We supply robotics laboratories at colleges. We need a wheeled teaching robot with a small six-axis arm, a gripper, a touch screen and a voice unit, which students program to fetch a bottle.

1. Volume is 100 a year. Works cost should stay under €9,000 each, and tooling under €15,000 in all. We are a small metalwork shop with two fitters for assembly.
2. It carries 0.6 kg in the gripper: a full half-litre bottle, 65 mm across, standing upright. The bottle must not fall if power fails.
3. It takes that bottle from a 750 mm table, gripped level 100 mm above the top, up to 350 mm in front of the robot.
4. It turns on the spot in an aisle 850 mm wide, with the arm raised.
5. It crosses door sills 8 mm high with the arm drawn in and every wheel on the floor. It uses 1 in 12 ramps.
6. It drives at 0.8 m/s or more.
7. It runs 3 hours on a charge at an average of 150 W. The supply is 24 V.
8. Two people can lift it: 50 kg at most.
9. One blow on a stop button halts wheels and arm. The arm must not drop, and the robot must not roll off on a ramp. The computer stays on. Staff can then push the robot and move the arm by hand.
10. The arm takes the colleges' own tools, which fit ISO 9409-1-50-4-M6.
11. The screen is at least 12 inches and can be read by someone standing. The robot senses obstacles over at least 180 degrees ahead.
12. A technician can change the battery, a worn finger or the arm's electronics without taking the robot apart.

# The design

**What the brief comes down to**

I plan on 42 kg, or 103 N a wheel. The bottle weighs 0.6 × 9.81 = 5.9 N. Three loads set most sizes: scrubbing the tyres round in a turn, holding the arm out level, and the first moment after power is lost.

**Decisions**

1. **Four driven wheels, close together.** Two driven wheels with castors would turn more easily. But a 50 mm castor needs a push of 1.08 times its load to climb an 8 mm sill, and a 180 mm wheel needs 0.45. So all four wheels are 180 mm and driven, and the robot steers by skidding.
 - At a friction of 0.7, each wheel needs 103 × 0.7 × 155/253 × 0.09 = 4.0 N m to turn on the spot. The hub motors give 5 rated and 12 peak.
 - The aisle would allow a wheelbase of 470 mm, but that asks 6.0 N m. I take 310, with a track of 506.
 - Forward stability still holds at rest. About 33 kg below the arm gives 33 × 9.81 × 0.155 = 50 N m against the arm's 22 at most. A stop at speed adds 2 × 8/0.09 × 0.23 = 41 from the front brakes, with the mass centre about 0.23 m up, so with the arm out the rear wheels lift. A locked driver in the computer, through which every student program steers, therefore holds the robot to 0.1 m/s unless the arm is drawn in. At that speed it carries 42 × 0.1²/2 = 0.21 J. Against the 50 − 22 = 28 N m that are left, even all of it lifts the rear wheels by only 310 × 0.21/28 = 2.3 mm. That stop is still to be tried. Drawn in, 50 stands against 41, but the drives brake the motors too, so a stop from full speed must be tried as well.

2. **Springs that keep four wheels down.** On a rigid frame, a sill under one wheel lifts another. Each wheel therefore hangs on an 85 mm swing arm under an 18.7 N/mm spring. An 8 mm sill under one wheel shifts each corner by 2 mm, or 37 N of the 75 N that a spring carries. The travel is about 3 mm down and 9.5 up, between rubber stops. There are no dampers.

3. **A folded tub as the frame.** A frame of bars would still need panels. One 2.5 mm 5052 tub carries the swing arms, battery and drives. A 4 mm deck closes it and takes the push of the springs. Two slotted rails carry the electronics box, whose 8 mm top plate holds the arm.

4. **The arm stands at the front.** Its foot is 118 mm ahead of centre and its shoulder 533 mm up. Two 210 mm links put the wrist √(420² − 317²) = 275 mm out at the gripping height of 850. Wrist and gripper add 297, so at full stretch the bottle can stand 422 mm beyond the bumper. With the foot at the centre this falls to 304, which fails.

5. **One joint design in three sizes.** Each joint has a frameless motor, a hollow 100:1 strain wave reducer, a spring-applied brake and its own driver board. The reducer's crossed roller bearing carries the next link. Size 20 throughout would add 0.56 kg at each of J4, J5 and J6, about 7 N m more at J2, and leave nothing of its rating.

| Axis | Needed, N m | Rated / peak | Motor × 100, before losses | Reducer average / peak | Brake × 100 |
|---|---|---|---|---|---|
| J1 | 1.8 on a ramp | 28 / 54 | 45 | 34 / 57 | 32 |
| J2 | 22 | 28 / 54 | 45 | 34 / 57 | 32 |
| J3 | 11 | 15 / 28 | 27 | 27 / 37 | 32 |
| J4 | 4.3 | 5 / 11 | 10 | 7.7 / 19 | 8 |
| J5 | 4.3 | 5 / 11 | 10 | 7.7 / 19 | 8 |
| J6 | little: the load lies on its axis | 5 / 11 | 10 | 7.7 / 19 | 8 |

 The needs of J2 to J5 are estimates, to be tested: the arm straight out and level, and for J4 the wrist bent square to a level forearm. Every brake holds its joint's rated torque and slips before the reducer's peak. In the elbow frame, J3's 28 N m gives about 14 MPa in the 8 mm plate beside its harness slot.

6. **Leads through the joints.** A 4 mm harness runs through 8 mm tubes from board to board. J1 and J4 turn a full turn each way, so each winds a slack coil: J1's five turns tighten from 30 to 25 mm radius. J6 has a slip ring. The pitch joints twist the loose cores. The gripper camera's lead runs outside the arm, and while it is fitted J1, J4 and J6 are held to ±180 degrees.

7. **Two fingers facing two.** The fingers on each side lie 35 mm apart, one above the other, so an upright bottle cannot tip between them. They are soft fin rays of TPU.
 - At 15 N each and a friction of 0.4 they hold 4 × 15 × 0.4 = 24 N.
 - That puts 60 × 50/17 = 176 N on the nut. At a thread friction of 0.15 this takes about 0.11 N m of the motor's 0.14.
 - The M6 screw has a lead angle of 3.4 degrees, well under its friction angle, so the grip stays when power goes.

8. **Stopping and letting go.** Two latching buttons, on the rear panel and the box's left side, open two stop relays in series. The contact edge on the rear bumper breaks the feed of both. Brakes in wheels and arm then close, while the computer has its own feed. A separately fused release switch opens the wheel brakes when turned left. Held right, it opens the arm's brakes with the motor phases shorted, so the arm sinks slowly.

9. **Power.** A 24 V, 20 Ah battery holds 480 Wh. The arm's 360 W peak is 17 A on a low pack. It runs through a 20 A fuse, a 30 A plug and 25 A poles.

10. **No moulds for the arm's skin.** Twelve covers and caps at even €3,000 a mould would cost €36,000. They are printed in nylon and painted. The tooling money goes into tyre and finger, at 400 a year each.

**How the pieces are made**

- Tub, panels, box sides and screen stand: 5052 sheet, laser cut, brushed, folded and powder coated. Bend radius equals thickness.
- Deck and box ends: flat sheet, laser cut, with edges chamfered 0.3 mm.
- Box floor and arm plate: 6061, laser cut, with threads drilled in jigs.
- Link frames: 6061, milled from the block in two or three set-ups, with no casting patterns to pay for.
- Motor housings, shields, foot and tool flange: 6061, turned. All but the shields are then drilled in jigs.
- Covers, fenders, voice housing and lead bridges: sintered PA12.
- Tyres: pressed natural rubber. Fingers: moulded TPU of 95 Shore A.
- Front bumper: 18 × 2 steel tube, bent.
- Rear bumper: 6061 tube, two legs of 18 × 2 welded to a closed bar of 20 × 20 × 2.
- Bought: hub motors, reducers, joint motors, brakes, bearings, battery, drives, computer, screen, scanner, cameras, contact edge.

**Order of assembly and service**

1. Fit nuts, suspension, wheels, bumpers, contact edge, drives and power board to the tub, then the deck.
2. Add rails, box floor, electronics and arm plate.
3. Build and run six joint modules on the bench.
4. Build the arm outward from its foot. Thread, tie and clip the harness at each link.
5. Fit flange, camera and gripper, then close the box, with the forward camera on its front end, and add voice unit and screen.
6. Slide in the battery and fit the chassis end panels last.

For a new battery, the front panel comes off, the plug is pulled, two tray screws come out and the tray slides forward. Leads to the rear panel have 150 mm of slack, so the fuses can be reached. The driver boards of J2 to J6 lie under covers or caps that lift off the finished arm. J1's board sits inside the foot, so the arm has to come off the box for it. A finger is held by two screws with their heads outside.

**Check against the brief**

1. Cost and tooling: not costed. The shared joint design, milled frames and printed covers serve them, but parts, moulds and the two fitters' hours must be priced before release.
2. Payload: to be tested. 24 N of hold against 5.9 on paper, but J4 and J5 each have only 0.7 N m in hand. Grip without power: met on paper by the self-locking screw, but a long hold must show that the TPU fingers keep a quarter of their force.
3. Reach: met at 350 mm. With the elbow folded back, the forearm passes about 25 mm clear of the edge of a table that touches the bumper. The full 422 mm needs a gap between table and robot.
4. Turning: met, a 725 mm circle over the tyres. The rear bumper, with its contact edge 20 mm thick, sweeps at most 2 × √(274² + 289²) = 796 mm. On grippier floors, at a friction of 1, a turn needs 5.7 N m, above the rating but below the peak.
5. Sills: to be tested. 2 of 3 mm droop is used, and the arm's weight, ahead of centre, takes 9 × 9.81 × 118/(2 × 310 × 18.7) = 0.9 more. The rear buffers must therefore be lower. Ramp: climbing met, 0.8 N m a wheel of 5 rated. Going down, the slope takes 42 × 9.81 × 0.23/12 = 8 of the 50 N m that face a full stop's 41, so the locked driver must slow the robot there.
6. Speed: to be tested. π × 0.18 × 100/60 = 0.94 m/s with the arm drawn in, if a stop from there keeps the rear wheels down. If not, the drives' own braking must be softened.
7. Running time: to be tested. 3.2 hours with a new battery is a thin margin. It is gone once the pack has lost 6% of its capacity, so a larger pack is needed.
8. Mass: 42 kg is an estimate, to be weighed.
9. Stop and release: to be tested. Each 8 N m wheel brake faces 0.8 on the ramp.
10. Tool face: met, with four M6 on a 50 mm circle, a 31.5 mm recess and a 6 mm pin hole, once adapter and camera are off.
11. Screen: size met, 13.3 inches. Tilted 27 degrees, it squarely faces an eye 1.6 m up and 1.36 m away; letters big enough for that are still to be chosen. Sensing: met only in one plane some 0.2 m above the floor, over about 200 degrees, so the scanner misses table tops, and the rear is blind.
 - A second depth camera therefore looks ahead from the front of the box, 298 mm up. Its field rises by 29 degrees, so it sees the top of a 750 mm table from (750 − 298)/tan 29° = 815 mm, or 764 beyond the bumper. To stop from 0.94 m/s in that room takes 0.94²/(2 × 0.764) = 0.58 m/s². A nearer table is above its view, so the computer must remember it, and one beside the robot stays unseen. Table tops are thus covered over 87 degrees, not 180: missed, until cameras look sideways too.
 - The rear bumper is 548 mm wide, to cover both tyres, and carries a contact edge in the stop circuit. The locked driver holds reversing to 0.1 m/s, and in a turn the backward swing of the edge's ends too, so once round on the spot takes 2π × 0.274/0.1 = 17 s. If relays and brakes take 80 ms, the robot rolls 8 mm and then brakes within 0.1²/(2 × 0.7 × 9.81) = 0.7 mm, inside the edge's give of 10. That time is to be tested.
12. Service: met for battery, fingers and five of the six driver boards; missed for J1's, which needs the arm taken off. The arm controller's way out of the box, past the scanner, isn't shown and must be worked out. A 30 mm hole under the foot would shut the 43 mm board in, so the arm plate's hole is 50 mm, or 45 inside its grommet, and lets the board down into the box. But the harness runs through the board, so its plug at the arm controller must come off first. How a key reaches the screw of the magnet ring under the board, and how the board gets past the slack coil, have to be worked out.

Weak spots still open: the harness cores twist hard at the pitch joints and need a life test, the undamped springs may let the robot rock and would then need dampers, and the outside camera lead can snag, so it needs a plug that pulls free.

The model that follows has the 50 mm hole for J1's board, but not yet the key's way in, the board's way past the coil, the arm controller's way out, the lower rear buffers, the larger pack, the sideways cameras or the camera lead's pull-free plug. I hold its release for them, and for the tests and prices named above.

design.py (build123d, millimetres) builds the pieces and their assembly, and ends with product, the parts list, where each made piece names the folder of its shop programs. Its other words: bodies: what moves as one, the first standing still; joins: how the copies of a body hold; joints: a tree, each at 0 in the pose drawn; stops: copies that meet at the end of a range; loops: pins that close a linkage; couples: gears, screws, belts and cables; rolls: how it runs on the floor; springs: their two ends; cables: drawn only; order: each copy with the way it comes from, and how far; show: about six seconds of the product at work; along: threaded on before the wire is fixed; yearly: how many are made in a year; spec: the ratings, loads, sizes and flows of such a product; drives: what moves each axis; tools: tool points with their payload. Part 1 of 5:

FILE: design.py
"""Four-wheeled teaching robot with a six-axis arm, a four-finger gripper, a screen and a voice unit."""

import functools
import math
from bisect import bisect
from collections import namedtuple
from itertools import accumulate

from build123d import *


# ============================================================ sizes
FIT = 0.04  # clearance of a pilot or glued seat, taken off the shaft
PRESS, PIN_PRESS, BUSH_PRESS, RUBBER_PRESS = 0.01, 0.02, 0.04, 0.4  # interference of a bearing ring, a dowel, a plain bush and a rubber part
PIN_PLAY = 0.05  # clearance of a reamed hole that slips over a dowel
LEAD = 0.5  # lead-in chamfer
PITCH, FINE = {2.5: 0.45, 3: 0.5, 4: 0.7, 5: 0.8, 6: 1.0, 8: 1.0}, (8,)
CLEAR = {2.5: 2.9, 3: 3.4, 4: 4.5, 5: 5.5, 6: 6.6}
CLINCH_HOLE, CLINCH_SHANK = {3: 4.2, 4: 5.4, 5: 6.4}, 0.9
SKIN = 1.5  # thickness and bend radius of all panels
EDGE_BREAK = 0.3  # on the cut edges of deck and panels that a hand meets

# Wheels and suspension
TRACK, WHEELBASE = 506, 310
TYRE_D, TYRE_W, TYRE_SHOULDER, RIM_D = 180, 42, 12, 148
AXLE_Z = TYRE_D / 2
AXLE_D, AXLE_FLAT, AXLE_SHOULDER_D, AXLE_THREAD = 16, 7, 20, 14
SWING_X, SWING_L, SWING_T, SWING_HALF, SWING_NOSE = 185, 85, 24, 15, 18  # swing arm
PIVOT_Y = WHEELBASE / 2 - SWING_L
PIVOT_D, BUSH_D, BUSH_L, BUSH_FLANGE = 10, 12, 10, 1
CHANNEL_L, CHANNEL_CHEEK, CHANNEL_H, CHANNEL_WEB = 176, 10, 36, 7
CHANNEL_GAP = SWING_T + 2 * BUSH_FLANGE + 0.2
CHANNEL_W = CHANNEL_GAP + 2 * CHANNEL_CHEEK
SPRING_D, SPRING_WIRE, SPRING_COILS, SPRING_PRELOAD, SPRING_SEAT = 20, 3, 9, 4, 2  # 18.7 N/mm: as drawn, each carries its 75 N
GUIDE_D, GUIDE_FLANGE, BUMP, DROOP, BUMP_STOP = 12, 3, 10, 3, (8, 3)  # travel up to the rubber on the guide's tip, and down to the buffer
GUIDE_TAPER = 45  # the guide narrows to its tip, so that the spring's foot can swing with the arm

# Chassis
TUB_T, TUB_X, TUB_Z, TUB_KNEE_Z, TUB_TOP_X, TUB_TOP_Z = 2.5, 226, 64, 158, 205, 174
FLOOR_Z = TUB_Z + TUB_T
NOSE_Y, NOSE_KNEE_X, NOSE_KNEE_Z, NOSE_TOP_Y = 242, 157, 120, 204
DECK_T, DECK_X, DECK_Y = 4, 202, 203
DECK_Z = TUB_TOP_Z + DECK_T
PILLAR_AF, PILLAR_X, PILLAR_Y = 13, 164, 120
BUMPER_D, BUMPER_WALL, BUMPER_X, BUMPER_Y, BUMPER_R, BUMPER_END_Y = 18, 2, 116, 260, 30, 158
BUMPER_SCREW_Y, PLUG_L, PLUG_HEAD = (174, 192), 42, 3
BAR_X, BAR_W, BAR_Z, EDGE_T, EDGE_LEAD = (TRACK + TYRE_W) / 2, 20, 53.5, 20, (-14, -208, 50.5)  # the rear bumper's bar covers both tyres; its contact edge, and where that one's lead turns up through the floor
FENDER_ROOT, FENDER_FACE, FENDER_OUT, FENDER_Z, FENDER_DROP = (124, 76), (96, 44), 30, 114, 12
BATTERY, BATTERY_Y, BATTERY_PLUG, BATTERY_PLUG_AT = (100, 240, 80), 78, (16, 8, 16), (35, 34)  # XT60 plug in its front face
STRAP_W, STRAP_FOOT, PAD_GAP = 40, 24, 4
PAD = (36, 20, PAD_GAP + 0.3)  # foam, 6 thick when free; drawn squeezed
TRAY_SPAN, TRAY_RIM, TRAY_SCREW_AT, TRAY_GUIDE_AT = (-72, 236), 20, (40, 220), (36, -60)  # with the front panel off, the battery slides out forward on its tray
TRAY_GUIDE = (5, 4, 9, 3)  # shoulder screws, seated on the shanks of their clinch nuts, under which the tray's slots slide: shoulder and head, across and high
WHEEL_DRIVE, WHEEL_DRIVE_AT = (97, 150, 31), [(-104.5, 15), (104.5, 15)]
POWER_BOARD, POWER_BOARD_AT, STANDOFF_H = (160, 110), (0, -135), 10
POWER_PLUGS = {"battery": (-18, 46), "charge": (13, 37), "left drive": (34, 40), "right drive": (50, 40), "box": (40, -26), "meter": (-62, -49), "power": (-49, -49),
               "rear stop": (-30, -49), "side stop": (16, -49), "edge": (-14, -49), "reset": (32, -49), "arm": (62, -22), "release": (-60, 50), "left brakes": (-73, 38), "right brakes": (-73, 27)}  # sockets on the power board
BOARD_T = 1.6
SCANNER, SCANNER_Y, TONGUE = (56, 41), 232, 64  # in the open, on a tongue of the deck
CABLE_HOLE, CABLE_HOLE_AT = 30, (-60, -5)  # through deck and box floor
BOARD_HOLE = 50  # through the arm plate under the foot: J1's driver board passes it with the bush in place

# Box
RAIL, RAIL_L = 20, 380  # 20 x 20 slotted section
BOX_Z = DECK_Z + RAIL
BOX_X, BOX_FOOT_X, BOX_Y, BOX_SKIRT_Z, BOX_KNEE_Z, BOX_TOP = 153, 178, 193, 209, 250, 346
BOX_FLOOR_T, ARM_PLATE_T = 6, 8
POST_AF, POST_X, POST_Y = 17, 130, (-165, 50, 165)
WINDOW_X, WINDOW_TOP, WINDOW_CORNER = 120, 312, 16
FAN, FAN_T, FAN_HOLES, FAN_Z, GLAND_AT = 60, 15, 50, 255, (70, 232)
GROMMET_HOLE, THIN_LEAD, END_GROMMET_AT, NOSE_GROMMET_AT = 8, 4, (-45, 250), (152, 166)
SIDE_STOP_AT, SIDE_SOCKET_AT = (117, 312), (31, 279)
VIEW_AT, VIEW_GROMMET_AT = (0, 298), (-100, 298)  # on the front end: the forward camera, and where its lead goes in
SCREEN, SCREEN_AT, SCREEN_TILT = (306, 200, 10), (0, -158.5, 379), 27
SCREEN_SCREWS = [(x, y) for x in (-143, 143) for y in (-30, 70)]
STAND_PLAY = 0.4  # between each cheek of the screen's stand and the box: room for the powder coats
ANTENNA_AT = (-88, 392)
VOICE_W, VOICE_H, VOICE_D, VOICE_CORNER, VOICE_Y, VOICE_WALL = 156, 156, 34, 16, -8, 2.5
ARCH_W, ARCH_H, SPEAKER_D, SPEAKER_X, SPEAKER_Z = 90, 96, 44, 40, 126
Unit, EAR = namedtuple("Unit", "size at ears"), (14, 2)  # bought electronics, screwed by their ears to the box floor
CONTROLLER = Unit((180, 128, 47), (0, 82), [(x, y) for x in (-96, 96) for y in (-48, 48)])
COMPUTER = Unit((128, 128, 50), (-50, -100), [(x, y) for x in (-70, 70) for y in (-48, 48)])
ROUTER, CONVERTER = Unit((60, 90, 25), (72, -120), [(-36, 0), (36, 0)]), Unit((60, 70, 30), (72, -25), [(-36, 0), (36, 0)])
INERTIAL, TERMINALS = Unit((36, 36, 14), (-6, -3), [(-24, 0), (24, 0)]), Unit((24, 90, 20), (128, -60), [(0, -51), (0, 51)])

ARM_Y, SHOULDER_H, UPPER_ARM, FOREARM, WRIST = 118, 187, 210, 210, 159
POSE = {"J1": 0, "J2": 112, "J3": -125, "J4": 0, "J5": -77, "J6": 0}
TRAVEL = {"J1": 360, "J2": 125, "J3": 130, "J4": 360, "J5": 120, "J6": 360}
J1_FACE, J4_FACE, FLANGE_T = 95, 148, 12  # output faces, along their links
FOOT_D, FOOT_T, FOOT_BOLTS, BARREL_D, FOOT_BORE = 124, 8, 110, 88, 80
TOOL_D, TOOL_BOLTS, TOOL_RECESS, TOOL_RECESS_H, TOOL_DOWEL = 63, 50, 31.5, 9, 6  # ISO 9409-1-50-4-M6; 6 of the recess stay free over the screws
TOOL_SKIRT_D, TOOL_SKIRT_BORE = 65, 60
LOCATOR_D, LOCATOR_L = TOOL_DOWEL, 12  # the pins that locate the foot and the adapter
DIAMOND_SHANK, DIAMOND_HEAD, DIAMOND_LAND, DIAMOND_WAIST = (4, 4.5), (LOCATOR_D - FIT, 7), 1, 5.2  # a diamond pin: across and long, its two lands, and its width between them
WALL, GAP = 2, 0.5  # wall of the covers; their seam, which is half of the gap at a joint

# Arm: joints in three sizes. Along a joint, 0 is the reducer's back and the board lies on the plus side.
# The reducers are flat ones, with a short flexspline: length and cup_d are those of their sizes.
# seam: where the reducer's back lies across a pitch joint; cup_z: the flexspline's floor; lead_circle, lead_d, core_d: the motor's lead of six cores
Size = namedtuple("Size", "name d length flange body_d bolts screw screw_l ring_d ring_t out_d out_bolts out_screw plate_t cup_d can_d stator_d rotor_d seam cup_z lead_circle lead_d core_d")
SIZE_20 = Size(20, 80, 30, 8, 65, 72, 3, 20, 80, 9, 54, 42, 4, 8, 51, 65, 60, 36, -4, -19.5, 48, 3.6, 1.1)
SIZE_17 = Size(17, 70, 26.5, 8, 56, 63, 3, 20, 70, 9, 46, 35, 4, 8, 44, 56, 50, 29, -4, -17.5, 43.6, 3.6, 1.1)
SIZE_14 = Size(14, 56, 23.5, 6, 44, 50, 2.5, 16, 58, 7, 38, 25, 3, 7, 36, 44, 38, 24, -9, -15.5, 32, 2.8, 0.8)
OUT_ANGLES = (45, 90, 135, 225, 270, 315)  # output screws; the dowel stands at 0
MODULE_ANGLES, MODULE_SINK = (90, 270), 0.9  # two screws hold reducer, shield and housing together as a module
CLOCK_ANGLE, CLOCK_L, CLOCK_FRONT = 150, 12, 4.5  # one dowel in the housing clocks the reducer before it and the frame behind it
PILOT_D, PILOT_H, DOWEL_D, OUT_BACK = 16, 2, 3, -12
CAN_FLANGE, CAN_L, SHIELD_NOSE, SHIELD_FLANGE = 3.5, 29, -6, 1.5
BEARING, BEARING_GAP_D, FRONT_BEARING, REAR_BEARING, WAVE_T = (15, 24, 5), 18, -1, 22, 0.6  # 6802
SEAL, SEAL_Z = (15, 21, 3), SHIELD_NOSE + 1  # pressed to the floor of its pocket, it stays 1 clear of the bearing
STATOR_SPAN, ROTOR_SPAN, GENERATOR_SPAN = (4.5, 20), (7.5, 18.5), (-11, -6.6)
SHAFT_BORE, SHAFT_END_D, SHAFT_FLAT, ROTOR_SEAT_D, SHAFT_COLLAR_D = 11, 14, 6.5, 16.5, 17.8
BRAKE_D, BRAKE_L, BRAKE_BOLTS, LEAD_PLAY, LEAD_ANGLE = 39, 10, 33, 0.6, 300
BRAKE_PILOT, BRAKE_ANGLES, BOARD_ANGLES = (22, 1), (100, 220, 340), (0, 120, 240)  # the brake has a pilot and screws of its own, and stays on when the board comes off
SPACER_D, SPACER_L, SPACER_HOLE, SPACER_SHANK = 5.5, 5.5, 3.5, 1.4  # broached into the board
DRIVER_D, DRIVER_BORE, BUS_ANGLES, BRAKE_PLUG = 43, 12, (180, 60), (33.6, 32)  # the brake's socket: its circle and angle
DRIVER_Z = CAN_L + BRAKE_L + SPACER_L
MOUTH_R, SOCKET_H = 19.2, 2  # the sockets for bus and motor open toward the board's rim
ROLL_TURN = 210  # J4 and J6 stand turned in their frames: the motor's and the incoming socket face the open side, the outgoing one a window
TUBE_D, TUBE_BORE, TUBE_COLLAR_D, TUBE_SEAT, TUBE_END = 10, 8, 13, -21.5, 52.5
TUBE_BUSH_BORE, TUBE_BUSH_L, TUBE_BUSH_LIP = 6.5, 5, 1
HUB_D, CODE_HUB_Z, CODE_SCREW_Z = 18, 38, 40.5  # hubs of brake disc and code disc
CODE_D, CODE_T, CODE_TRACK_R, CODE_Z = 22, 0.6, 8.9, DRIVER_Z - 2  # the motor's encoder is optical, so the output's magnet is the only one near the board
SHAFT_TAIL = (CAN_L + 1, CODE_Z - CODE_T)  # the code disc lies on the shaft's end, 0.95 under its sensor
OUT_RING_D, OUT_RING_H, INDEX_HOLE, INDEX_DOG = 16, 4.5, 1.6, (1.5, 0.9)
FELT_D, FELT_T = 13, 1.5  # keeps the grease out of the hollow shaft, squeezed by a third
SLEEVE_BORE, SLEEVE_L, SLEEVE_START = 9, 5.7, PILOT_H + 0.3

# Arm: harness. Each length is tied to a bridge over one board and clipped to the next frame, and twists only between the two.
HARNESS_D, HARNESS_CORE, TOOL_LEAD, TOOL_CORE = 4, 1.3, 2, 0.8  # four cores of AWG 20 and a CAN pair; four of AWG 26
BRIDGE_DECK, BRIDGE_HALF, BRIDGE_H, BRIDGE_T, BRIDGE_FOOT = (10.5, 17.5), 11.5, 10.4, 2, (1.2, 1.4)  # its foot is a pad and a flange
TIE_BAND, TIE_HEAD, TIE_SLOT = (2.5, 0.9), (3.5, 4.5, 3), (3, 1.5)
CLIP_W, CLIP_T, CLIP_REACH, CLIP_POST = 7, 1, 7, (5.5, 35, 6)  # P-clip; the forearm's stands on a hexagon post: across flats, height, thread
SLIP_RING, SLIP_STUB = (7.9, 13.5), (4, 3, 4.5)  # in J6's tube; its stub: across, across its flats, long
WAIST_COIL, FOREARM_COIL = (30, 10, 5), (12, 4.5, 6)  # slack for J1 and J4: radius, pitch, turns

# Arm: outer bodies. A row is x along the link, y from and to along the pitch axis, half the height, and fullness (2 is an ellipse).
SHOULDER_ROWS = [(-125, -44, 44, 44, 2), (-95, -44, 45, 44, 2), (-60, -45, 53, 44, 2.4), (-30, -46, 61, 44, 3), (0, -46, 63, 44, 3.2)]
UPPER_ARM_ROWS = [(0, -54, 40, 44, 3.2), (40, -54, 40, 44, 3), (85, -50, 42, 41, 2.5), (125, -40, 50, 36, 2.4), (165, -36, 61, 37, 2.9), (UPPER_ARM, -36, 64, 39, 3.2)]
ELBOW_ROWS = [(0, -50, 34, 39, 3.2), (30, -50, 34, 38, 3), (65, -44, 33, 34.5, 2.4), (95, -35, 33, 33, 2.05), (123, -33, 33, 33, 2)]
FOREARM_ROWS = [(-86, -33, 33, 33, 2), (-68, -33, 36, 33, 2.05), (-45, -34, 46, 33, 2.6), (-22, -35, 55, 33, 3.3), (0, -35, 57, 33, 3.6)]
WRIST_ROWS = [(0, -50, 30, 33, 3.4), (30, -50, 31, 33, 3.1), (65, -44, 33, 33, 2.4), (95, -35, 33, 33, 2.05), (120, -33, 33, 33, 2)]

# Gripper, along the tool's axis from the flange
BRACKET_T, BRACKET_HALF, BRACKET_BEND, BRACKET_HEAD, CAMERA_TILT = 3, 32, 62, 30, 8
CAMERA, CAMERA_SCREWS = (25, 90, 25), 45
ADAPTER_T, SPIGOT_H = 5, 5  # the adapter stays on the flange, and holds the camera's bracket
TOOL_SOCKET_AT, TOOL_SOCKET_L, TOOL_WAY = (200, -6), (9, 7), 4  # M8 x 1, in the flange's side: angle and z; inside and outside; the way on to the recess
PLUG_D, PLUG_GRIP, PLUG_ELBOW = 10, 5, (14, 15)  # its angled plug: from the nut's mouth to the elbow, and on to the lead
BASE_T, BASE_PILOT, BASE_BORE, BASE_BOLTS, BASE_ANGLES, TOOL_HEAD_HOLE = 4, (24, 2), 20.5, 55, (25, 155, 205, 335), 11  # its screws lie clear of palm and fingers
STEPPER, STEPPER_L, STEPPER_CAP, STEPPER_FRONT, STEPPER_BACK, STEPPER_PILOT, LEAD_SCREW = 35, 34, 10, 26, 29, 22, 6  # NEMA 14; the cap holds encoder and driver
ADAPTER_Z = BRACKET_T + ADAPTER_T
STEPPER_Z = ADAPTER_Z + BASE_T
PALM_Z = STEPPER_Z + STEPPER_CAP + STEPPER_L
PALM_T, PALM_CORNER, LUG, LUG_OVER = 6, 2, (7, 6), 3.5
NUT_T, NUT_W, NUT_END, NUT_CLOSE, NUT_OPEN, GUIDE_PIN_R, GUIDE_PIN_L, STOP_NUT_H = 8, 14, 8, 8, 3, 12, 26, 7
NUT_BUFFER = (6.5, 12, 1.5)  # a rubber ring at each end of the nut's travel keeps it from locking there
NUT_Z = PALM_Z + PALM_T + NUT_BUFFER[2] + NUT_CLOSE
KNUCKLE_R, LINK_R, LINK_L, LINK_W, PIN_D = 44, 27, 13, 7, 3
KNUCKLE_Z = NUT_Z + NUT_T / 2 + LINK_L
FORK_W, FORK_GAP = 14, 6.2
FINGER_L, FINGER_W, FINGER_ROOT, FINGER_TIP, FINGER_WALL, FINGER_RIBS = 82, 18, (24, 8), 3, 2.2, 5
FINGER_SEAT, FINGER_SCREWS, FINGER_PITCH, JAW_ANGLES = 8, (-6, 6), 35, (90, 270)  # two fingers face two, and close level round an upright bottle
KNUCKLE_W, NUT_SPAN = FINGER_W + 6, FINGER_PITCH - FORK_GAP
NUT_PIN_L, NUT_PIN_SEAT = 14, 7  # a pin for each link: its length, and how far it is pressed into the nut
# The fingers meet a bottle of 65 after 1.5 of the nut's travel. At 1.4 N/mm (95 Shore A) each presses with 15 N after 5, and their tips meet after 8.
GRIP_CENTRE, GRIP_FORCE, NUT_ON_BOTTLE = KNUCKLE_Z + 50, 15, 5


# ============================================================ features that many pieces share
DOWN, UP = (0, 0, -1), (0, 0, 1)
ON = (Align.CENTER, Align.CENTER, Align.MIN)
Holes = namedtuple("Holes", "kind d depth along places")  # kind: drill, ream, sink, tap (blind) or thread (through)


def facing(point, way, x_dir=None):
    """A place at point, with its z along way."""
    return Plane(point, x_dir=x_dir, z_dir=way).location


def where(place, x=0, y=0, z=0):
    return (place * Pos(x, y, z)).position


def way_of(place, x=0, y=0, z=0):
    return where(place, x, y, z) - place.position


def polar(d, angles, z=0):
    return [(d / 2 * math.cos(math.radians(a)), d / 2 * math.sin(math.radians(a)), z) for a in angles]


def corners(x, y, z=0):
    return [(i * x, j * y, z) for j in (-1, 1) for i in (-1, 1)]


def outline(points):
    return Face(Wire.make_polygon(points))


def half_section(points):
    """The face that a turned piece is revolved from; points are (diameter, z)."""
    return outline([(d / 2, 0, z) for d, z in points])


def ring(bore, outside, z0, z1):
    return half_section([(bore, z0), (outside, z0), (outside, z1), (bore, z1)])


def rod(d, length, start, way):
    return Solid.make_cylinder(d / 2, length, Plane(start, z_dir=way))


def cut_holes(*tables):
    """Cuts holes from the piece that is being built. A blind thread has three pitches of core hole under it."""
    tools = []
    for h in tables:
        for p in h.places:
            tools.append(rod(CLEAR[h.d] if h.kind == "sink" else h.d, h.depth, p, h.along))
            if h.kind == "tap":
                tools.append(rod(h.d - PITCH[h.d], h.depth + 3 * PITCH[h.d], p, h.along))
            if h.kind == "sink":
                tools.append(Solid.make_cone(1.12 * h.d, 0, 1.12 * h.d, Plane(p, z_dir=h.along)))
    add(tools, mode=Mode.SUBTRACT)


def lead_in(d, point, way):
    """The cone that chamfers the mouth of a bore."""
    return Solid.make_cone(d / 2 + LEAD, d / 2 - LEAD, 2 * LEAD, Plane(point, z_dir=way))


def heads(holes, grip=0):
    """Places of the screws that go into these holes through that much material."""
    return [facing(Vector(p) - Vector(holes.along) * grip, -Vector(holes.along)) for p in holes.places]


# ------------------------------------------------------------ folded sheet
Sheet = namedtuple("Sheet", "t inward panels openings corner vents", defaults=[()])  # panels: corners of each outer face; each hangs on an earlier one. vents: openings that nothing covers
Fold = namedtuple("Fold", "start end out normal angle allowance flat")
K_FACTOR = 0.38


def set_back(points, origin, way, distance):
    """What is left of a polygon beyond that distance from origin."""
    kept = []
    for a, b in zip(points, points[1:] + points[:1]):
        da, db = (a - origin).dot(way) - distance, (b - origin).dot(way) - distance
        kept += [a] * (da >= 0) + ([a + (b - a) * (da / (da - db))] if da * db < 0 else [])
    return kept


def unfolded(sheet):
    """Each flat face with its normal and its place in the blank, and the folds between them. The bend radius is one thickness."""
    whole = [[Vector(p) for p in panel] for panel in sheet.panels]
    faces, normals, flats, joints = list(whole), [Vector(sheet.inward).normalized()], [Location()], []
    for k, panel in enumerate(whole[1:], 1):
        a, along = panel[0], (panel[1] - panel[0]).normalized()
        parent = next(i for i in range(k) if sum((p - a).cross(along).length < 1e-6 for p in whole[i]) >= 2)
        away = [sum(whole[i], Vector()) / len(whole[i]) - a for i in (parent, k)]
        back, on = [(v - along * v.dot(along)).normalized() for v in away]
        angle = math.atan2(on.dot(normals[parent]), -on.dot(back))
        setback, allowance = sheet.t * (2 if angle > 0 else 1) * math.tan(abs(angle) / 2), abs(angle) * sheet.t * (1 + K_FACTOR)
        faces[parent], faces[k] = set_back(faces[parent], a, back, setback), set_back(faces[k], a, on, setback)
        normals.append(normals[parent] * math.cos(angle) + back * math.sin(angle))
        laid = facing(a - back * (allowance - 2 * setback), normals[parent], along) * facing(a, normals[k], along).inverse()
        flats.append(flats[parent] * laid)
        joints.append((parent, k, a, along, back, on, setback, angle, allowance))
    folds, fixed = [], []
    for parent, k, a, along, back, on, setback, angle, allowance in joints:
        edges = [[p for p in faces[i] if abs((p - a).dot(way) - setback) < 1e-6] for i, way in ((parent, back), (k, on))]
        spans = [[(p - a).dot(along) for p in edge] for edge in edges]
        ends = [a + back * setback + along * s for s in (max(map(min, spans)), min(map(max, spans)))]
        folds.append(Fold(*ends, -back, normals[parent], angle, allowance, flats[parent]))
        fixed += edges[0] + edges[1]
    out = []
    for points, normal, flat in zip(faces, normals, flats):
        face = outline(points)
        free = [v for v in face.vertices() if all((Vector(v) - p).length > 2 * sheet.corner for p in fixed)]
        face = face.fillet_2d(sheet.corner, free) if free else face
        mine = [o for o in (*sheet.openings, *sheet.vents) if abs((o.center() - points[0]).dot(normal)) < 1e-3 and face.is_inside(o.center(), 1e-3)]
        out.append((Face(face.outer_wire(), [o.outer_wire() for o in mine]), normal, flat))
    return out, folds


def cut_rim(plate, vents=(), normal=UP):
    """The edges in which a plate's two sides meet its outline, and the openings whose middles are given."""
    is_vent = lambda wire: any((wire.center(CenterOf.MASS) - Vector(middle)).length < 2 * SKIN for middle in vents)
    sides = plate.faces().filter_by(Axis((0, 0, 0), normal))
    return [edge for face in sides for wire in (face.outer_wire(), *filter(is_vent, face.inner_wires())) for edge in wire.edges()]


def make_folded(sheet, edge_break=0):
    panels, folds = unfolded(sheet)
    on_fold = lambda edge: any((edge % 0.5).cross(f.end - f.start).length < 1e-3 and edge.distance_to((f.start + f.end) / 2) < 3 * sheet.t for f in folds)
    with BuildPart() as piece:
        for face, normal, _ in panels:
            plate = Solid.extrude(face, normal * sheet.t)
            free = [edge for edge in cut_rim(plate, [vent.center() for vent in sheet.vents], normal) if edge_break and not on_fold(edge)]
            add(plate.chamfer(edge_break, None, free) if free else plate)
        for f in folds:
            edge = outline([f.start, f.end, f.end + f.normal * sheet.t, f.start + f.normal * sheet.t])
            centre = f.start + f.normal * sheet.t * (2 if f.angle > 0 else -1)
            bend = Solid.revolve(edge, abs(math.degrees(f.angle)), Axis(centre, f.out.cross(f.normal) * math.copysign(1, f.angle)))
            add(bend.chamfer(edge_break, None, bend.edges().filter_by(GeomType.CIRCLE)) if edge_break else bend)
    return piece.part


def round_opening(d, place):
    return Face(Wire.make_circle(d / 2)).moved(place)


def slot_opening(width, height, radius, place):
    face = Face.make_rect(width, height)
    return face.fillet_2d(radius, face.vertices()).moved(place)


# ------------------------------------------------------------ sculpted bodies
def link_section(x, y0, y1, half, ny, nz):
    """The outline across a link at x."""
    y, wide, edges = (y0 + y1) / 2, (y1 - y0) / 2, []
    for high in (half, -half):
        turns = [k * math.pi / 400 for k in range(401)]
        rise = [abs(math.sin(t)) ** (2 / nz) if 0 < k < 400 else 0 for k, t in enumerate(turns)]
        fine = [complex(y + wide * math.copysign(abs(math.cos(t)) ** (2 / ny), math.cos(t)), high * r) for t, r in zip(turns, rise)]
        run = [0, *accumulate(abs(b - a) for a, b in zip(fine, fine[1:]))]
        spots = [(bisect(run, s := run[-1] * k / 12) - 1, s) for k in range(1, 12)]
        points = [fine[0], *(fine[i] + (fine[i + 1] - fine[i]) * ((s - run[i]) / (run[i + 1] - run[i])) for i, s in spots), fine[-1]]
        ways = [Vector(0, 0, way * high).normalized() * (run[-1] / 12) for way in (1, -1)]
        edges.append(Edge.make_spline([Vector(x, p.real, p.imag) for p in points], ways, parameters=list(range(13)), scale=False))
    return Wire(edges)


def barrel_rows(row, way):
    """Rows that close a link round its pitch axis, from the tip to that row."""
    x, y0, y1, radius, n, _ = row
    out = []
    for f in (0.1, 0.2, 0.3, 0.4, 0.5, 0.6, 0.7, 0.8, 0.87, 0.93, 0.97, 0.99):
        reach = math.sqrt(1 - f * f)
        wide = (y1 - y0) / 2 * (1 - reach**n) ** (1 / n)
        out.append((x + way * radius * reach, (y0 + y1) / 2 - wide, (y0 + y1) / 2 + wide, radius * f, n, 2 + (n - 2) * f * f))
    return out


def even_rows(rows, count=26):
    """Rows at even steps, on curves that pass through the given ones and never overshoot them."""
    steps = [math.hypot(b[0] - a[0], max(abs(v - u) for u, v in zip(a[1:4], b[1:4]))) for a, b in zip(rows, rows[1:])]
    rates = [[(v - u) / h for u, v in zip(a, b)] for a, b, h in zip(rows, rows[1:], steps)]
    slopes = [rates[0], *([2 * p * q / (p + q) if p * q > 0 else 0 for p, q in zip(a, b)] for a, b in zip(rates, rates[1:])), rates[-1]]
    out = []
    for i in range(count):
        s, k = i * sum(steps) / (count - 1), 0
        while k < len(steps) - 1 and s > steps[k]:
            s, k = s - steps[k], k + 1
        t, h = s / steps[k], steps[k]
        out.append([(1 + 2 * t) * (1 - t) ** 2 * a + t * (1 - t) ** 2 * h * p + t * t * (3 - 2 * t) * b + t * t * (t - 1) * h * q
                    for a, b, p, q in zip(rows[k], rows[k + 1], slopes[k], slopes[k + 1])])
    return out


def link_body(rows, barrels, wall=0):
    """A link's outer body; with a wall, the room inside it, which runs past an open end."""
    rows = [[x, y0 + wall, y1 - wall, half - wall, n, n] for x, y0, y1, half, n in rows]
    first = barrel_rows(rows[0], -1) if rows[0][0] in barrels else []
    last = barrel_rows(rows[-1], 1)[::-1] if rows[-1][0] in barrels else []
    rows[0][0] -= wall * (not first)
    rows[-1][0] += wall * (not last)
    return Solid.make_loft([link_section(*r) for r in even_rows(first + rows + last, 36 if first and last else 26)])


# ============================================================ arm covers
# A scoop makes room for the neighbouring link: flat at the joint's seam, then a blunt cone on which the link becomes round.
Scoop = namedtuple("Scoop", "x way side size apex slope")
# At each pitch joint the parting line steps across the scoop's flat: the dome carries the rim, so no cover forms a ring round the joint.
Skin = namedtuple("Skin", "rows scoops split near_bosses far_bosses")  # a boss: x, its seat's y, and z to each side
TIES, TIE_HOLE, TIE_PITCH = {"upper arm": (75, -20, -43), "elbow": (100, 10, -34), "wrist": (45, -22, -34.5)}, 3, 8  # where the camera's lead is tied on
BOSS_D, BOSS_FLOOR, WELL_D, RIB_T, CONE_TIP, CONE_R = 9, 2, 6.2, 1.6, 14, 70
OPEN_WELLS = ("shoulder", "forearm", "wrist")  # links with screw wells on the steep side of a scoop's cone
STEP_Y, TROUGH_Y, WEB_Y, RING_FLAT_Y = -26, -12, 16, 27.5  # faces of the link frames


def pitch_face(size):
    """Where a pitch joint's output face lies across its links."""
    return size.seam - size.length


def plate_back(size):
    return pitch_face(size) - size.plate_t


def ring_span(size):
    """Where a frame's ring lies across a pitch joint."""
    return size.seam + CAN_FLANGE, size.seam + CAN_FLANGE + size.ring_t


SKINS = {
    "shoulder": Skin(SHOULDER_ROWS, [Scoop(0, -1, -1, SIZE_20, 57, 0.7)], [(-22, -0.5), (-22, -8)], [(-73.5, ring_span(SIZE_20)[0], 16)], [(-50, ring_span(SIZE_20)[1], 20)]),
    "upper arm": Skin(UPPER_ARM_ROWS, [Scoop(0, 1, 1, SIZE_20, 56, 0.7), Scoop(UPPER_ARM, -1, -1, SIZE_17, 50, 0.84)],
                      [(30, 0), (30, -7.5), (94, -7.5), (122, -0.5), (UPPER_ARM - 20, -0.5), (UPPER_ARM - 20, -8)], [(60, plate_back(SIZE_20), 15), (106, STEP_Y, 15)], [(106, WEB_Y, 15)]),
    "elbow": Skin(ELBOW_ROWS, [Scoop(0, 1, 1, SIZE_17, 50, 0.84)], [(26, 0), (26, -12.5), (82, -12.5), (100, -2)], [(50, plate_back(SIZE_17), 12)], [(51, TROUGH_Y, 12)]),
    "forearm": Skin(FOREARM_ROWS, [Scoop(0, -1, -1, SIZE_14, 40, 0.58)], [(-17, -5.5), (-17, -13)], [(-57, ring_span(SIZE_14)[0], 21)], [(-36, ring_span(SIZE_14)[1], 22)]),
    "wrist": Skin(WRIST_ROWS, [Scoop(0, 1, 1, SIZE_14, 40, 0.58)], [(31.5, -5), (31.5, -12.5), (68, -12.5), (95, -2)],
                  [(50, plate_back(SIZE_14), 11)], [(51, TROUGH_Y, 11)]),
}
Cap = namedtuple("Cap", "x y bosses screw")
CAPS = {"upper arm": Cap(128, 100, [(150, WEB_Y, 17)], "Cover screw"), "elbow": Cap(84, -3, [(116.5, RING_FLAT_Y, 6.5)], "Cap screw")}
WRIST_LIFT_R, WRIST_NOTCH = 34, 37  # the wrist's far cover passes the forearm, and the rim of its near cover the frame


def scoop_tool(s, wall=0):
    lean = math.atan(s.slope)
    tip_r, centre = CONE_TIP - wall, s.apex + CONE_TIP / math.cos(lean)
    on_tip = [(s.x + s.way * (centre - tip_r * math.cos(a)), 0, tip_r * math.sin(a)) for a in (0, lean / 2, lean)]
    base_x = on_tip[2][0] + s.way * s.slope * (CONE_R - on_tip[2][2])
    flank = [on_tip[2], (base_x, 0, CONE_R), (base_x, 0, 0), on_tip[0]]
    profile = Wire([Edge.make_three_point_arc(*on_tip), *(Edge.make_line(a, b) for a, b in zip(flank, flank[1:]))])
    cone = Solid.revolve(Face(profile), 360, Axis.X).rotate(Axis.X, 90 * s.side)
    x0, x1 = sorted((s.x - s.way * 60, base_x - s.way * 4))
    y0 = s.size.seam - s.side * (GAP + wall) - 100 * (s.side < 0)
    return Solid.make_box(x1 - x0, 100, 120, Plane((x0, y0, -60))).cut(cone)


@functools.cache
def link_bodies(link):
    """The outer body and the room inside it."""
    skin = SKINS[link]
    return [link_body(skin.rows, [s.x for s in skin.scoops], wall).cut(*(scoop_tool(s, wall) for s in skin.scoops)) for wall in (0, WALL)]


def cover_screws(link, side):
    bosses = SKINS[link].near_bosses if side < 0 else SKINS[link].far_bosses
    return Holes("tap", 3, 7, (0, -side, 0), [(x, y, i * z) for x, y, z in bosses for i in (-1, 1)])


def cap_screws(link):
    return Holes("tap", 3, 7, (0, -1, 0), [(x, y, i * z) for x, y, z in (CAPS[link].bosses if link in CAPS else ()) for i in (-1, 1)])


@functools.cache
def link_shell(link):
    """The covers of a link, before they are parted: wall, joint openings, screw bosses with ribs, and screw wells."""
    outer, room = link_bodies(link)
    seats = [(Vector(p), -Vector(h.along)) for h in (cover_screws(link, -1), cover_screws(link, 1), cap_screws(link)) for p in h.places]
    ribs = [Solid.make_box(RIB_T, 80, 50, Plane((p.X - RIB_T / 2, p.Y + out.Y * 43 - 40, p.Z - 50 * (p.Z < 0)))) for p, out in seats]
    with BuildPart() as shell:
        add(outer)
        add(room.cut(*(rod(BOSS_D, 80, p, out) for p, out in seats)).cut(*ribs), mode=Mode.SUBTRACT)
        add([rod(s.size.ring_d + 3 * GAP, 8, (s.x, s.size.seam - 4, 0), (0, 1, 0)) for s in SKINS[link].scoops], mode=Mode.SUBTRACT)
        add([rod(WELL_D, 80, p + out * BOSS_FLOOR, out) for p, out in seats], mode=Mode.SUBTRACT)
        if link in OPEN_WELLS:  # beyond the scoop's flat these wells open square to the cone, so that they leave no feather edge
            s = SKINS[link].scoops[0]
            for x, _, z in cover_screws(link, s.side).places:
                with Locations(facing((x, s.size.seam - s.side * GAP, z), (0, s.side, 0), (-s.way, 0, math.copysign(s.slope, z)))):
                    Box(WELL_D, WELL_D, CONE_R, align=(Align.MIN, Align.CENTER, Align.MIN), mode=Mode.SUBTRACT)
        add([rod(CLEAR[3], BOSS_FLOOR, p, out) for p, out in seats], mode=Mode.SUBTRACT)
        if link in TIES:
            add([rod(TIE_HOLE, 15, Vector(TIES[link]) + (0, i * TIE_PITCH / 2, -3), UP) for i in (-1, 1)], mode=Mode.SUBTRACT)
    return shell.part


def make_cover(link, side, cap=False):
    """Printed and painted."""
    split, last = SKINS[link].split, SKINS[link].scoops[-1]
    edge = [(-200, split[0][1]), *split, (300, split[-1][1]), (300, 100 * side), (-200, 100 * side)]
    with BuildPart() as cover:
        add(link_shell(link))
        extrude(Face(Wire.make_polygon([(x, y, -60) for x, y in edge]).offset_2d(-GAP / 2, Kind.INTERSECTION)), 120, dir=UP, mode=Mode.INTERSECT)
        if side > 0 > last.side:
            with Locations((last.x, last.size.seam, 0)):  # the rim passes over the frame's flanks
                Box(last.x - split[-1][0] - GAP / 2, 2 * (GAP + WALL) + 1, last.size.ring_d + 3 * GAP, align=(Align.MAX, Align.CENTER, Align.CENTER), mode=Mode.SUBTRACT)
        if side > 0 and link in CAPS:
            seam = GAP / 2 if cap else -GAP / 2
            with Locations((CAPS[link].x + seam, CAPS[link].y + seam, 0)):
                Box(300, 200, 120, align=(Align.MAX, Align.MAX, Align.CENTER), mode=Mode.SUBTRACT if cap else Mode.INTERSECT)
        if link == "wrist" and side > 0:
            add(rod(2 * WRIST_LIFT_R, 10, (0, last.size.seam - 5, 0), (0, 1, 0)), mode=Mode.SUBTRACT)
        if link == "wrist" and side < 0:
            with Locations((0, last.size.seam, 0)):
                Box(WRIST_LIFT_R, 2 * (GAP + WALL) + 1, WRIST_NOTCH, align=(Align.MIN, Align.CENTER, Align.CENTER), mode=Mode.SUBTRACT)
    return cover.part


# ============================================================ arm joints, all
def bolt_circle(size, z, kind, d, depth, along):
    return Holes(kind, d, depth, along, polar(size.bolts, range(0, 360, 60), z))


def module_threads(size):
    return Holes("thread", 2.5, CAN_FLANGE, UP, polar(size.bolts, MODULE_ANGLES))


def clock_hole(size, z, d, depth, along):
    return Holes("ream", d, depth, along, polar(size.bolts, [CLOCK_ANGLE], z))


def housing_holes(size):
    """The motor's lead rises straight from the winding."""
    return [bolt_circle(size, CAN_FLANGE, "drill", CLEAR[size.screw], CAN_FLANGE, DOWN), brake_threads(), board_threads(), module_threads(size), clock_hole(size, 0, DOWEL_D - PIN_PRESS, CAN_FLANGE, UP),
            Holes("drill", size.lead_d + LEAD_PLAY, CAN_L - REAR_BEARING, DOWN, polar(size.lead_circle, [LEAD_ANGLE], CAN_L))]


def brake_threads():
    return Holes("thread", 2.5, CAN_L - STATOR_SPAN[1], DOWN, polar(BRAKE_BOLTS, BRAKE_ANGLES, CAN_L))


def board_threads():
    return brake_threads()._replace(places=polar(BRAKE_BOLTS, BOARD_ANGLES, CAN_L))


def housing_profile(size):
    """Outside and inside, each from the reducer's end to the brake's."""
    can, mouth, seat, step = size.can_d - FIT, size.stator_d + 3, BEARING[1], size.stator_d - 1.6
    bottom, pilot, end = REAR_BEARING + BEARING[2] + WAVE_T, BRAKE_PILOT[0] - FIT, CAN_L + BRAKE_PILOT[1]
    outside = [(size.d - 2 * LEAD, 0), (size.d, LEAD), (size.d, CAN_FLANGE), (can, CAN_FLANGE), (can, CAN_L - LEAD), (can - 2 * LEAD, CAN_L),
               (pilot, CAN_L), (pilot, end - 0.3), (pilot - 0.6, end)]
    inside = [(mouth, 0), (mouth, SHIELD_FLANGE), (size.stator_d + 2 * LEAD, SHIELD_FLANGE), (size.stator_d, SHIELD_FLANGE + LEAD), (size.stator_d, STATOR_SPAN[1]),
              (step, STATOR_SPAN[1]), (step, REAR_BEARING), (seat + 2 * LEAD, REAR_BEARING), (seat, REAR_BEARING + LEAD), (seat, bottom), (19, bottom), (19, end)]
    return outside, inside


def make_turned(profile, *holes):
    outside, inside = profile
    with BuildPart() as piece:
        revolve(half_section(outside + inside[::-1]), Axis.Z)
        if holes:
            cut_holes(*holes)
    return piece.part


def make_housing(size):
    return make_turned(housing_profile(size), *housing_holes(size))


def nose_d(size):
    """The reducer's open back, which goes over the wave generator."""
    return size.cup_d + 1


def shield_profile(size):
    """Its nose centres the reducer and holds the seal; its flange is shut in between reducer and housing."""
    nose, flange, body, back = nose_d(size) - FIT, size.stator_d + 2.6, size.stator_d - FIT, FRONT_BEARING + BEARING[2]
    outside = [(nose - 2 * LEAD, SHIELD_NOSE), (nose, SHIELD_NOSE + LEAD), (nose, 0), (flange, 0), (flange, SHIELD_FLANGE), (body, SHIELD_FLANGE), (body, back - LEAD), (body - 2 * LEAD, back)]
    inside = [(17, SHIELD_NOSE), (17, SEAL_Z), (SEAL[1], SEAL_Z), (SEAL[1], FRONT_BEARING), (BEARING[1] - PRESS, FRONT_BEARING),
              (BEARING[1] - PRESS, back - LEAD), (BEARING[1] + 2 * LEAD, back)]
    return outside, inside


def make_shield(size):
    return make_turned(shield_profile(size))


def shaft_profile():
    (front, seat), (shoulder, back), end, journal, collar = GENERATOR_SPAN, SHAFT_TAIL, SHAFT_END_D - FIT, BEARING[0] + PRESS, FRONT_BEARING + BEARING[2]
    outside = [(end - 0.6, front), (end, front + 0.3), (end, seat), (journal - 0.6, seat), (journal, seat + 0.6), (journal, collar), (SHAFT_COLLAR_D, collar),
               (SHAFT_COLLAR_D, ROTOR_SPAN[0]), (ROTOR_SEAT_D - FIT, ROTOR_SPAN[0]), (ROTOR_SEAT_D - FIT, REAR_BEARING), (journal, REAR_BEARING),
               (journal, shoulder - 0.3), (journal - 0.6, shoulder), (end, shoulder), (end, back - 0.3), (end - 0.6, back)]
    return outside, [(SHAFT_BORE, front), (SHAFT_BORE, back)]


def make_rotor_shaft():
    """Hollow; one flat drives the wave generator, the other the brake disc and the code disc."""
    with BuildPart() as shaft:
        add(make_turned(shaft_profile()))
        for z0, z1 in (GENERATOR_SPAN, SHAFT_TAIL):
            with Locations((SHAFT_FLAT, 0, z0)):
                Box(2, SHAFT_END_D, z1 - z0, align=(Align.MIN, Align.CENTER, Align.MIN), mode=Mode.SUBTRACT)
    return shaft.part


def tube_profile():
    front, shank = TUBE_SEAT - PILOT_H, TUBE_D - FIT
    outside = [(TUBE_COLLAR_D, front), (TUBE_COLLAR_D, TUBE_SEAT), (shank, TUBE_SEAT), (shank, TUBE_END - 0.3), (shank - 0.6, TUBE_END)]
    return outside, [(TUBE_BORE, front), (TUBE_BORE, TUBE_END)]


INDEX_Z = TUBE_END - OUT_RING_H / 2
TUBE_INDEX = Holes("drill", INDEX_HOLE, (TUBE_D - TUBE_BORE) / 2 + 0.2, (-1, 0, 0), [(TUBE_D / 2, 0, INDEX_Z)])


def make_cable_tube():
    """Turns with the output, guards the harness and carries the output encoder's ring; it is glued in with its index hole over the output's dowel."""
    return make_turned(tube_profile(), TUBE_INDEX)


def make_tube_bush():
    """Lines the tube's mouth at the board, where the tube turns round the harness."""
    seat, top = TUBE_BORE + BUSH_PRESS, TUBE_END + TUBE_BUSH_LIP
    with BuildPart() as bush:
        revolve(half_section([(TUBE_BUSH_BORE, TUBE_END - TUBE_BUSH_L), (seat - LEAD, TUBE_END - TUBE_BUSH_L), (seat, TUBE_END - TUBE_BUSH_L + 1), (seat, TUBE_END),
                              (TUBE_D - 0.2, TUBE_END), (TUBE_D - 0.2, top), (TUBE_BUSH_BORE, top)]), Axis.Z)
        fillet(bush.edges().filter_by(GeomType.CIRCLE).group_by(Axis.Z)[-1].sort_by(SortBy.RADIUS)[0], 1.4)
    return bush.part


def make_sleeve():
    """Lines a pilot bore, where the harness leaves the tube."""
    outside = [(PILOT_D - 1, 0), (PILOT_D + RUBBER_PRESS, 1), (PILOT_D + RUBBER_PRESS, SLEEVE_L)]
    return make_turned((outside, [(SLEEVE_BORE, 0), (SLEEVE_BORE, SLEEVE_L - 3), (SLEEVE_BORE + 1.5, SLEEVE_L - 1.3), (SLEEVE_BORE + 5, SLEEVE_L)]))


OUT_RING_THREAD = Holes("thread", 2.5, (OUT_RING_D - TUBE_D) / 2 + 0.2, (-1, 0, 0), [(OUT_RING_D / 2, 0, INDEX_Z)])


def make_output_ring():
    """The dog of its screw stands in the tube's index hole, so the joint keeps its zero when ring and driver board have been off."""
    return make_turned(([(OUT_RING_D, z) for z in (TUBE_END - OUT_RING_H, TUBE_END)], [(TUBE_D, z) for z in (TUBE_END - OUT_RING_H, TUBE_END)]), OUT_RING_THREAD)


def make_index_screw():
    dog, length = INDEX_DOG[0], (OUT_RING_D - TUBE_D) / 2
    return make_turned(([(dog, -length - INDEX_DOG[1]), (dog, -length), (2.5, -length), (2.5, 0)], [(0, -length - INDEX_DOG[1]), (0, -1.2), (1.3, -1.2), (1.3, 0)]))


def make_ring(bore, outside, z0, z1):
    with BuildPart() as piece:
        revolve(ring(bore, outside, z0, z1), Axis.Z)
    return piece.part


def ball_track(d):
    middle = BEARING[2] / 2
    return [(d, 0), (d, middle - 0.8), (d - 1, middle), (d, middle + 0.8), (d, BEARING[2])]


def make_outer_ring():
    return make_turned(([(BEARING[1] - 0.6, 0), (BEARING[1], 0.3), (BEARING[1], BEARING[2] - 0.3), (BEARING[1] - 0.6, BEARING[2])], ball_track(BEARING_GAP_D)))


def make_inner_ring():
    return make_turned((ball_track(BEARING_GAP_D - 0.1), [(BEARING[0], 0), (BEARING[0], BEARING[2])]))


def make_hub(outside, *holes, lip=0):
    """A bought disc whose bore fits the rotor shaft's flat; outside is its (diameter, z) outline. A lip narrows the bore's far end."""
    z0, z1 = outside[0][1], outside[-1][1]
    with BuildPart() as hub:
        revolve(half_section([(SHAFT_BORE, z0), *outside, (SHAFT_BORE, z1)]), Axis.Z)
        with BuildSketch(Plane.XY.offset(z0)):
            Circle(SHAFT_END_D / 2)
            with Locations((SHAFT_FLAT + FIT / 2, 0)):
                Rectangle(2, SHAFT_END_D, align=(Align.MIN, Align.CENTER), mode=Mode.SUBTRACT)
        extrude(amount=z1 - z0 - lip, mode=Mode.SUBTRACT)
        if holes:
            cut_holes(*holes)
    return hub.part


def race(size, more):
    z, d = (size.cup_z - size.length + 1) / 2, size.out_d + more
    return [(d, z - 1.5), (d - 3, z), (d, z + 1.5)]


def make_reducer_ring(size):
    front, bore, nose, module = 1 - size.length, size.out_d + 0.1, nose_d(size), polar(size.bolts, MODULE_ANGLES, -size.flange)
    with BuildPart() as piece:
        revolve(half_section([(nose, 0), (size.d, 0), (size.d, -size.flange), (size.body_d, -size.flange), (size.body_d, front), (bore, front), *race(size, 0.1),
                              (bore, size.cup_z + 0.2), (size.cup_d + 0.2, size.cup_z + 0.2), (size.cup_d + 0.2, SHIELD_NOSE - 0.2), (nose, SHIELD_NOSE - 0.2)]), Axis.Z)
        cut_holes(bolt_circle(size, 0, "drill", CLEAR[size.screw], size.flange, DOWN), Holes("drill", CLEAR[2.5], size.flange, UP, module), Holes("drill", 5, MODULE_SINK, UP, module),
                  clock_hole(size, 0, DOWEL_D, size.flange, DOWN))
    return piece.part


def output_threads(size):
    return Holes("thread", size.out_screw, size.length + size.cup_z, UP, polar(size.out_bolts, OUT_ANGLES, -size.length))


def make_reducer_output(size):
    face, lip = -size.length, GENERATOR_SPAN[1] + 0.2
    hub = [(FELT_D, size.cup_z), (FELT_D, OUT_BACK)]
    with BuildPart() as piece:
        revolve(half_section([(TUBE_COLLAR_D + 0.1, face - PILOT_H), (PILOT_D - FIT, face - PILOT_H), (PILOT_D - FIT, face), (size.out_d, face), *race(size, 0),
                              (size.out_d, size.cup_z), (size.cup_d, size.cup_z), (size.cup_d, lip), (size.cup_d - 1, lip), (size.cup_d - 1, size.cup_z), *hub, (TUBE_D, OUT_BACK),
                              (TUBE_D, TUBE_SEAT), (TUBE_COLLAR_D + 0.1, TUBE_SEAT)]), Axis.Z)
        cut_holes(output_threads(size), Holes("ream", DOWEL_D, 4, UP, polar(size.out_bolts, [0], face)))
    return piece.part

def make_wave_generator(size):
    return make_hub([(size.cup_d - 1.2, z) for z in (GENERATOR_SPAN[0] - 2, GENERATOR_SPAN[1])])


def make_stator(size):
    """Laminations and windings as one potted body"""
    (z0, z1), bore, iron = STATOR_SPAN, size.rotor_d + 1, size.stator_d - FIT
    return make_turned(([(iron - 3, z0), (iron - 3, z0 + 3), (iron, z0 + 3), (iron, z1)], [(bore + 2, z0), (bore + 2, z0 + 3), (bore, z0 + 3), (bore, z1)]))


def make_rotor(size):
    return make_ring(ROTOR_SEAT_D, size.rotor_d, *ROTOR_SPAN)


DISC_SPAN = (CAN_L + 6.5, CAN_L + 8)


def make_brake(notched=False):
    """The wrist's brake has a notch for the motor's lead; the larger motors' leads pass beside theirs."""
    back, (z0, z1), pilot, floor = CAN_L + BRAKE_L, DISC_SPAN, BRAKE_PILOT[0], CAN_L + BRAKE_PILOT[1] + 0.2
    notch = [Holes("drill", 6, BRAKE_L, UP, polar(SIZE_14.lead_circle + 3, [LEAD_ANGLE], CAN_L))] * notched
    inside = [(pilot, CAN_L), (pilot, floor), (19, floor), (19, z0 - 0.1), (28, z0 - 0.1), (28, z1 + 0.1), (19, z1 + 0.1), (19, back)]
    return make_turned(([(BRAKE_D, CAN_L), (BRAKE_D, back)], inside), Holes("drill", 2.7, BRAKE_L, UP, brake_threads().places + board_threads().places), *notch)


def make_brake_disc():
    """It slides on the shaft's flat, between the shoulder and the code disc's hub."""
    z0, z1 = DISC_SPAN
    return make_hub([(HUB_D, SHAFT_TAIL[0]), (HUB_D, z0), (27, z0), (27, z1), (HUB_D, z1)])


CODE_THREAD = Holes("thread", 2.5, HUB_D / 2 - SHAFT_FLAT, (-1, 0, 0), [(HUB_D / 2, 0, CODE_SCREW_Z)])


def make_code_disc():
    """A mirror with 700 lines and an index mark, on a hub that is pushed home on the shaft's end and held by a set screw; the lines are left out"""
    return make_hub([(HUB_D, CODE_HUB_Z), (HUB_D, CODE_Z - CODE_T), (CODE_D, CODE_Z - CODE_T), (CODE_D, CODE_Z)], CODE_THREAD, lip=CODE_T)


def make_spacer():
    shank, top = SPACER_HOLE + BUSH_PRESS, SPACER_L + SPACER_SHANK
    return make_turned(([(SPACER_D, 0), (SPACER_D, SPACER_L), (shank, SPACER_L), (shank, top)], [(2.7, 0), (2.7, top)]))


def make_driver_board():
    with BuildPart() as board:
        with BuildSketch():
            Circle(DRIVER_D / 2)
            Circle(DRIVER_BORE / 2, mode=Mode.SUBTRACT)
            with Locations(*polar(BRAKE_BOLTS, BOARD_ANGLES)):
                Circle(SPACER_HOLE / 2, mode=Mode.SUBTRACT)
        extrude(amount=BOARD_T)
    return board.part


BOARD_TOP, BRIDGE_FEET = DRIVER_Z + BOARD_T, polar(BRAKE_BOLTS, [a - BUS_ANGLES[1] for a in BOARD_ANGLES[:2]])
BRIDGE_AT = Rot(0, 0, BUS_ANGLES[1]) * Pos(0, 0, BOARD_TOP)
SADDLE = Pos(sum(BRIDGE_DECK) / 2, 0, BRIDGE_H + HARNESS_D / 2)  # the middle of the harness, where it is tied


def make_lead_bridge(eye=False):
    """Stands under two of the board's screws, over the outgoing socket; x points outward. J6's has an eye that holds the slip ring's stub still."""
    (x, y, _), (near, far), (pad, flange), leg = BRIDGE_FEET[1], BRIDGE_DECK, BRIDGE_FOOT, BRIDGE_HALF - BRIDGE_T
    side = [(x, y + SPACER_D / 2), (x, BRIDGE_HALF), (near, leg)]
    with BuildPart() as bridge:
        with Locations(*BRIDGE_FEET):
            Cylinder(SPACER_D / 2, pad + flange, align=ON)
        with BuildSketch(Plane.XY.offset(pad)):
            Polygon((far, BRIDGE_HALF), *side, *((u, -v) for u, v in side[::-1]), (far, -BRIDGE_HALF), align=None)
        extrude(amount=flange)
        with Locations((near, 0, pad)):
            Box(far - near, 2 * BRIDGE_HALF, BRIDGE_H - pad, align=(Align.MIN, Align.CENTER, Align.MIN))
            Box(far - near, 2 * leg, BRIDGE_H - pad - BRIDGE_T, align=(Align.MIN, Align.CENTER, Align.MIN), mode=Mode.SUBTRACT)
        deck = Plane.XY.offset(BRIDGE_H - BRIDGE_T)
        if eye:
            with BuildSketch(deck):
                SlotCenterPoint((near / 2, 0), (0, 0), 2 * SLIP_STUB[0])
                Rectangle(SLIP_STUB[0] + 0.6, SLIP_STUB[1] + 0.4, mode=Mode.SUBTRACT)
            extrude(amount=BRIDGE_T)
        with BuildSketch(deck):
            with Locations((SADDLE.position.X, 0)), GridLocations(0, HARNESS_D + TIE_SLOT[1], 1, 2):
                Rectangle(*TIE_SLOT)
        extrude(amount=BRIDGE_T, mode=Mode.SUBTRACT)
        cut_holes(Holes("drill", CLEAR[2.5], pad + flange, UP, BRIDGE_FEET))
    return bridge.part
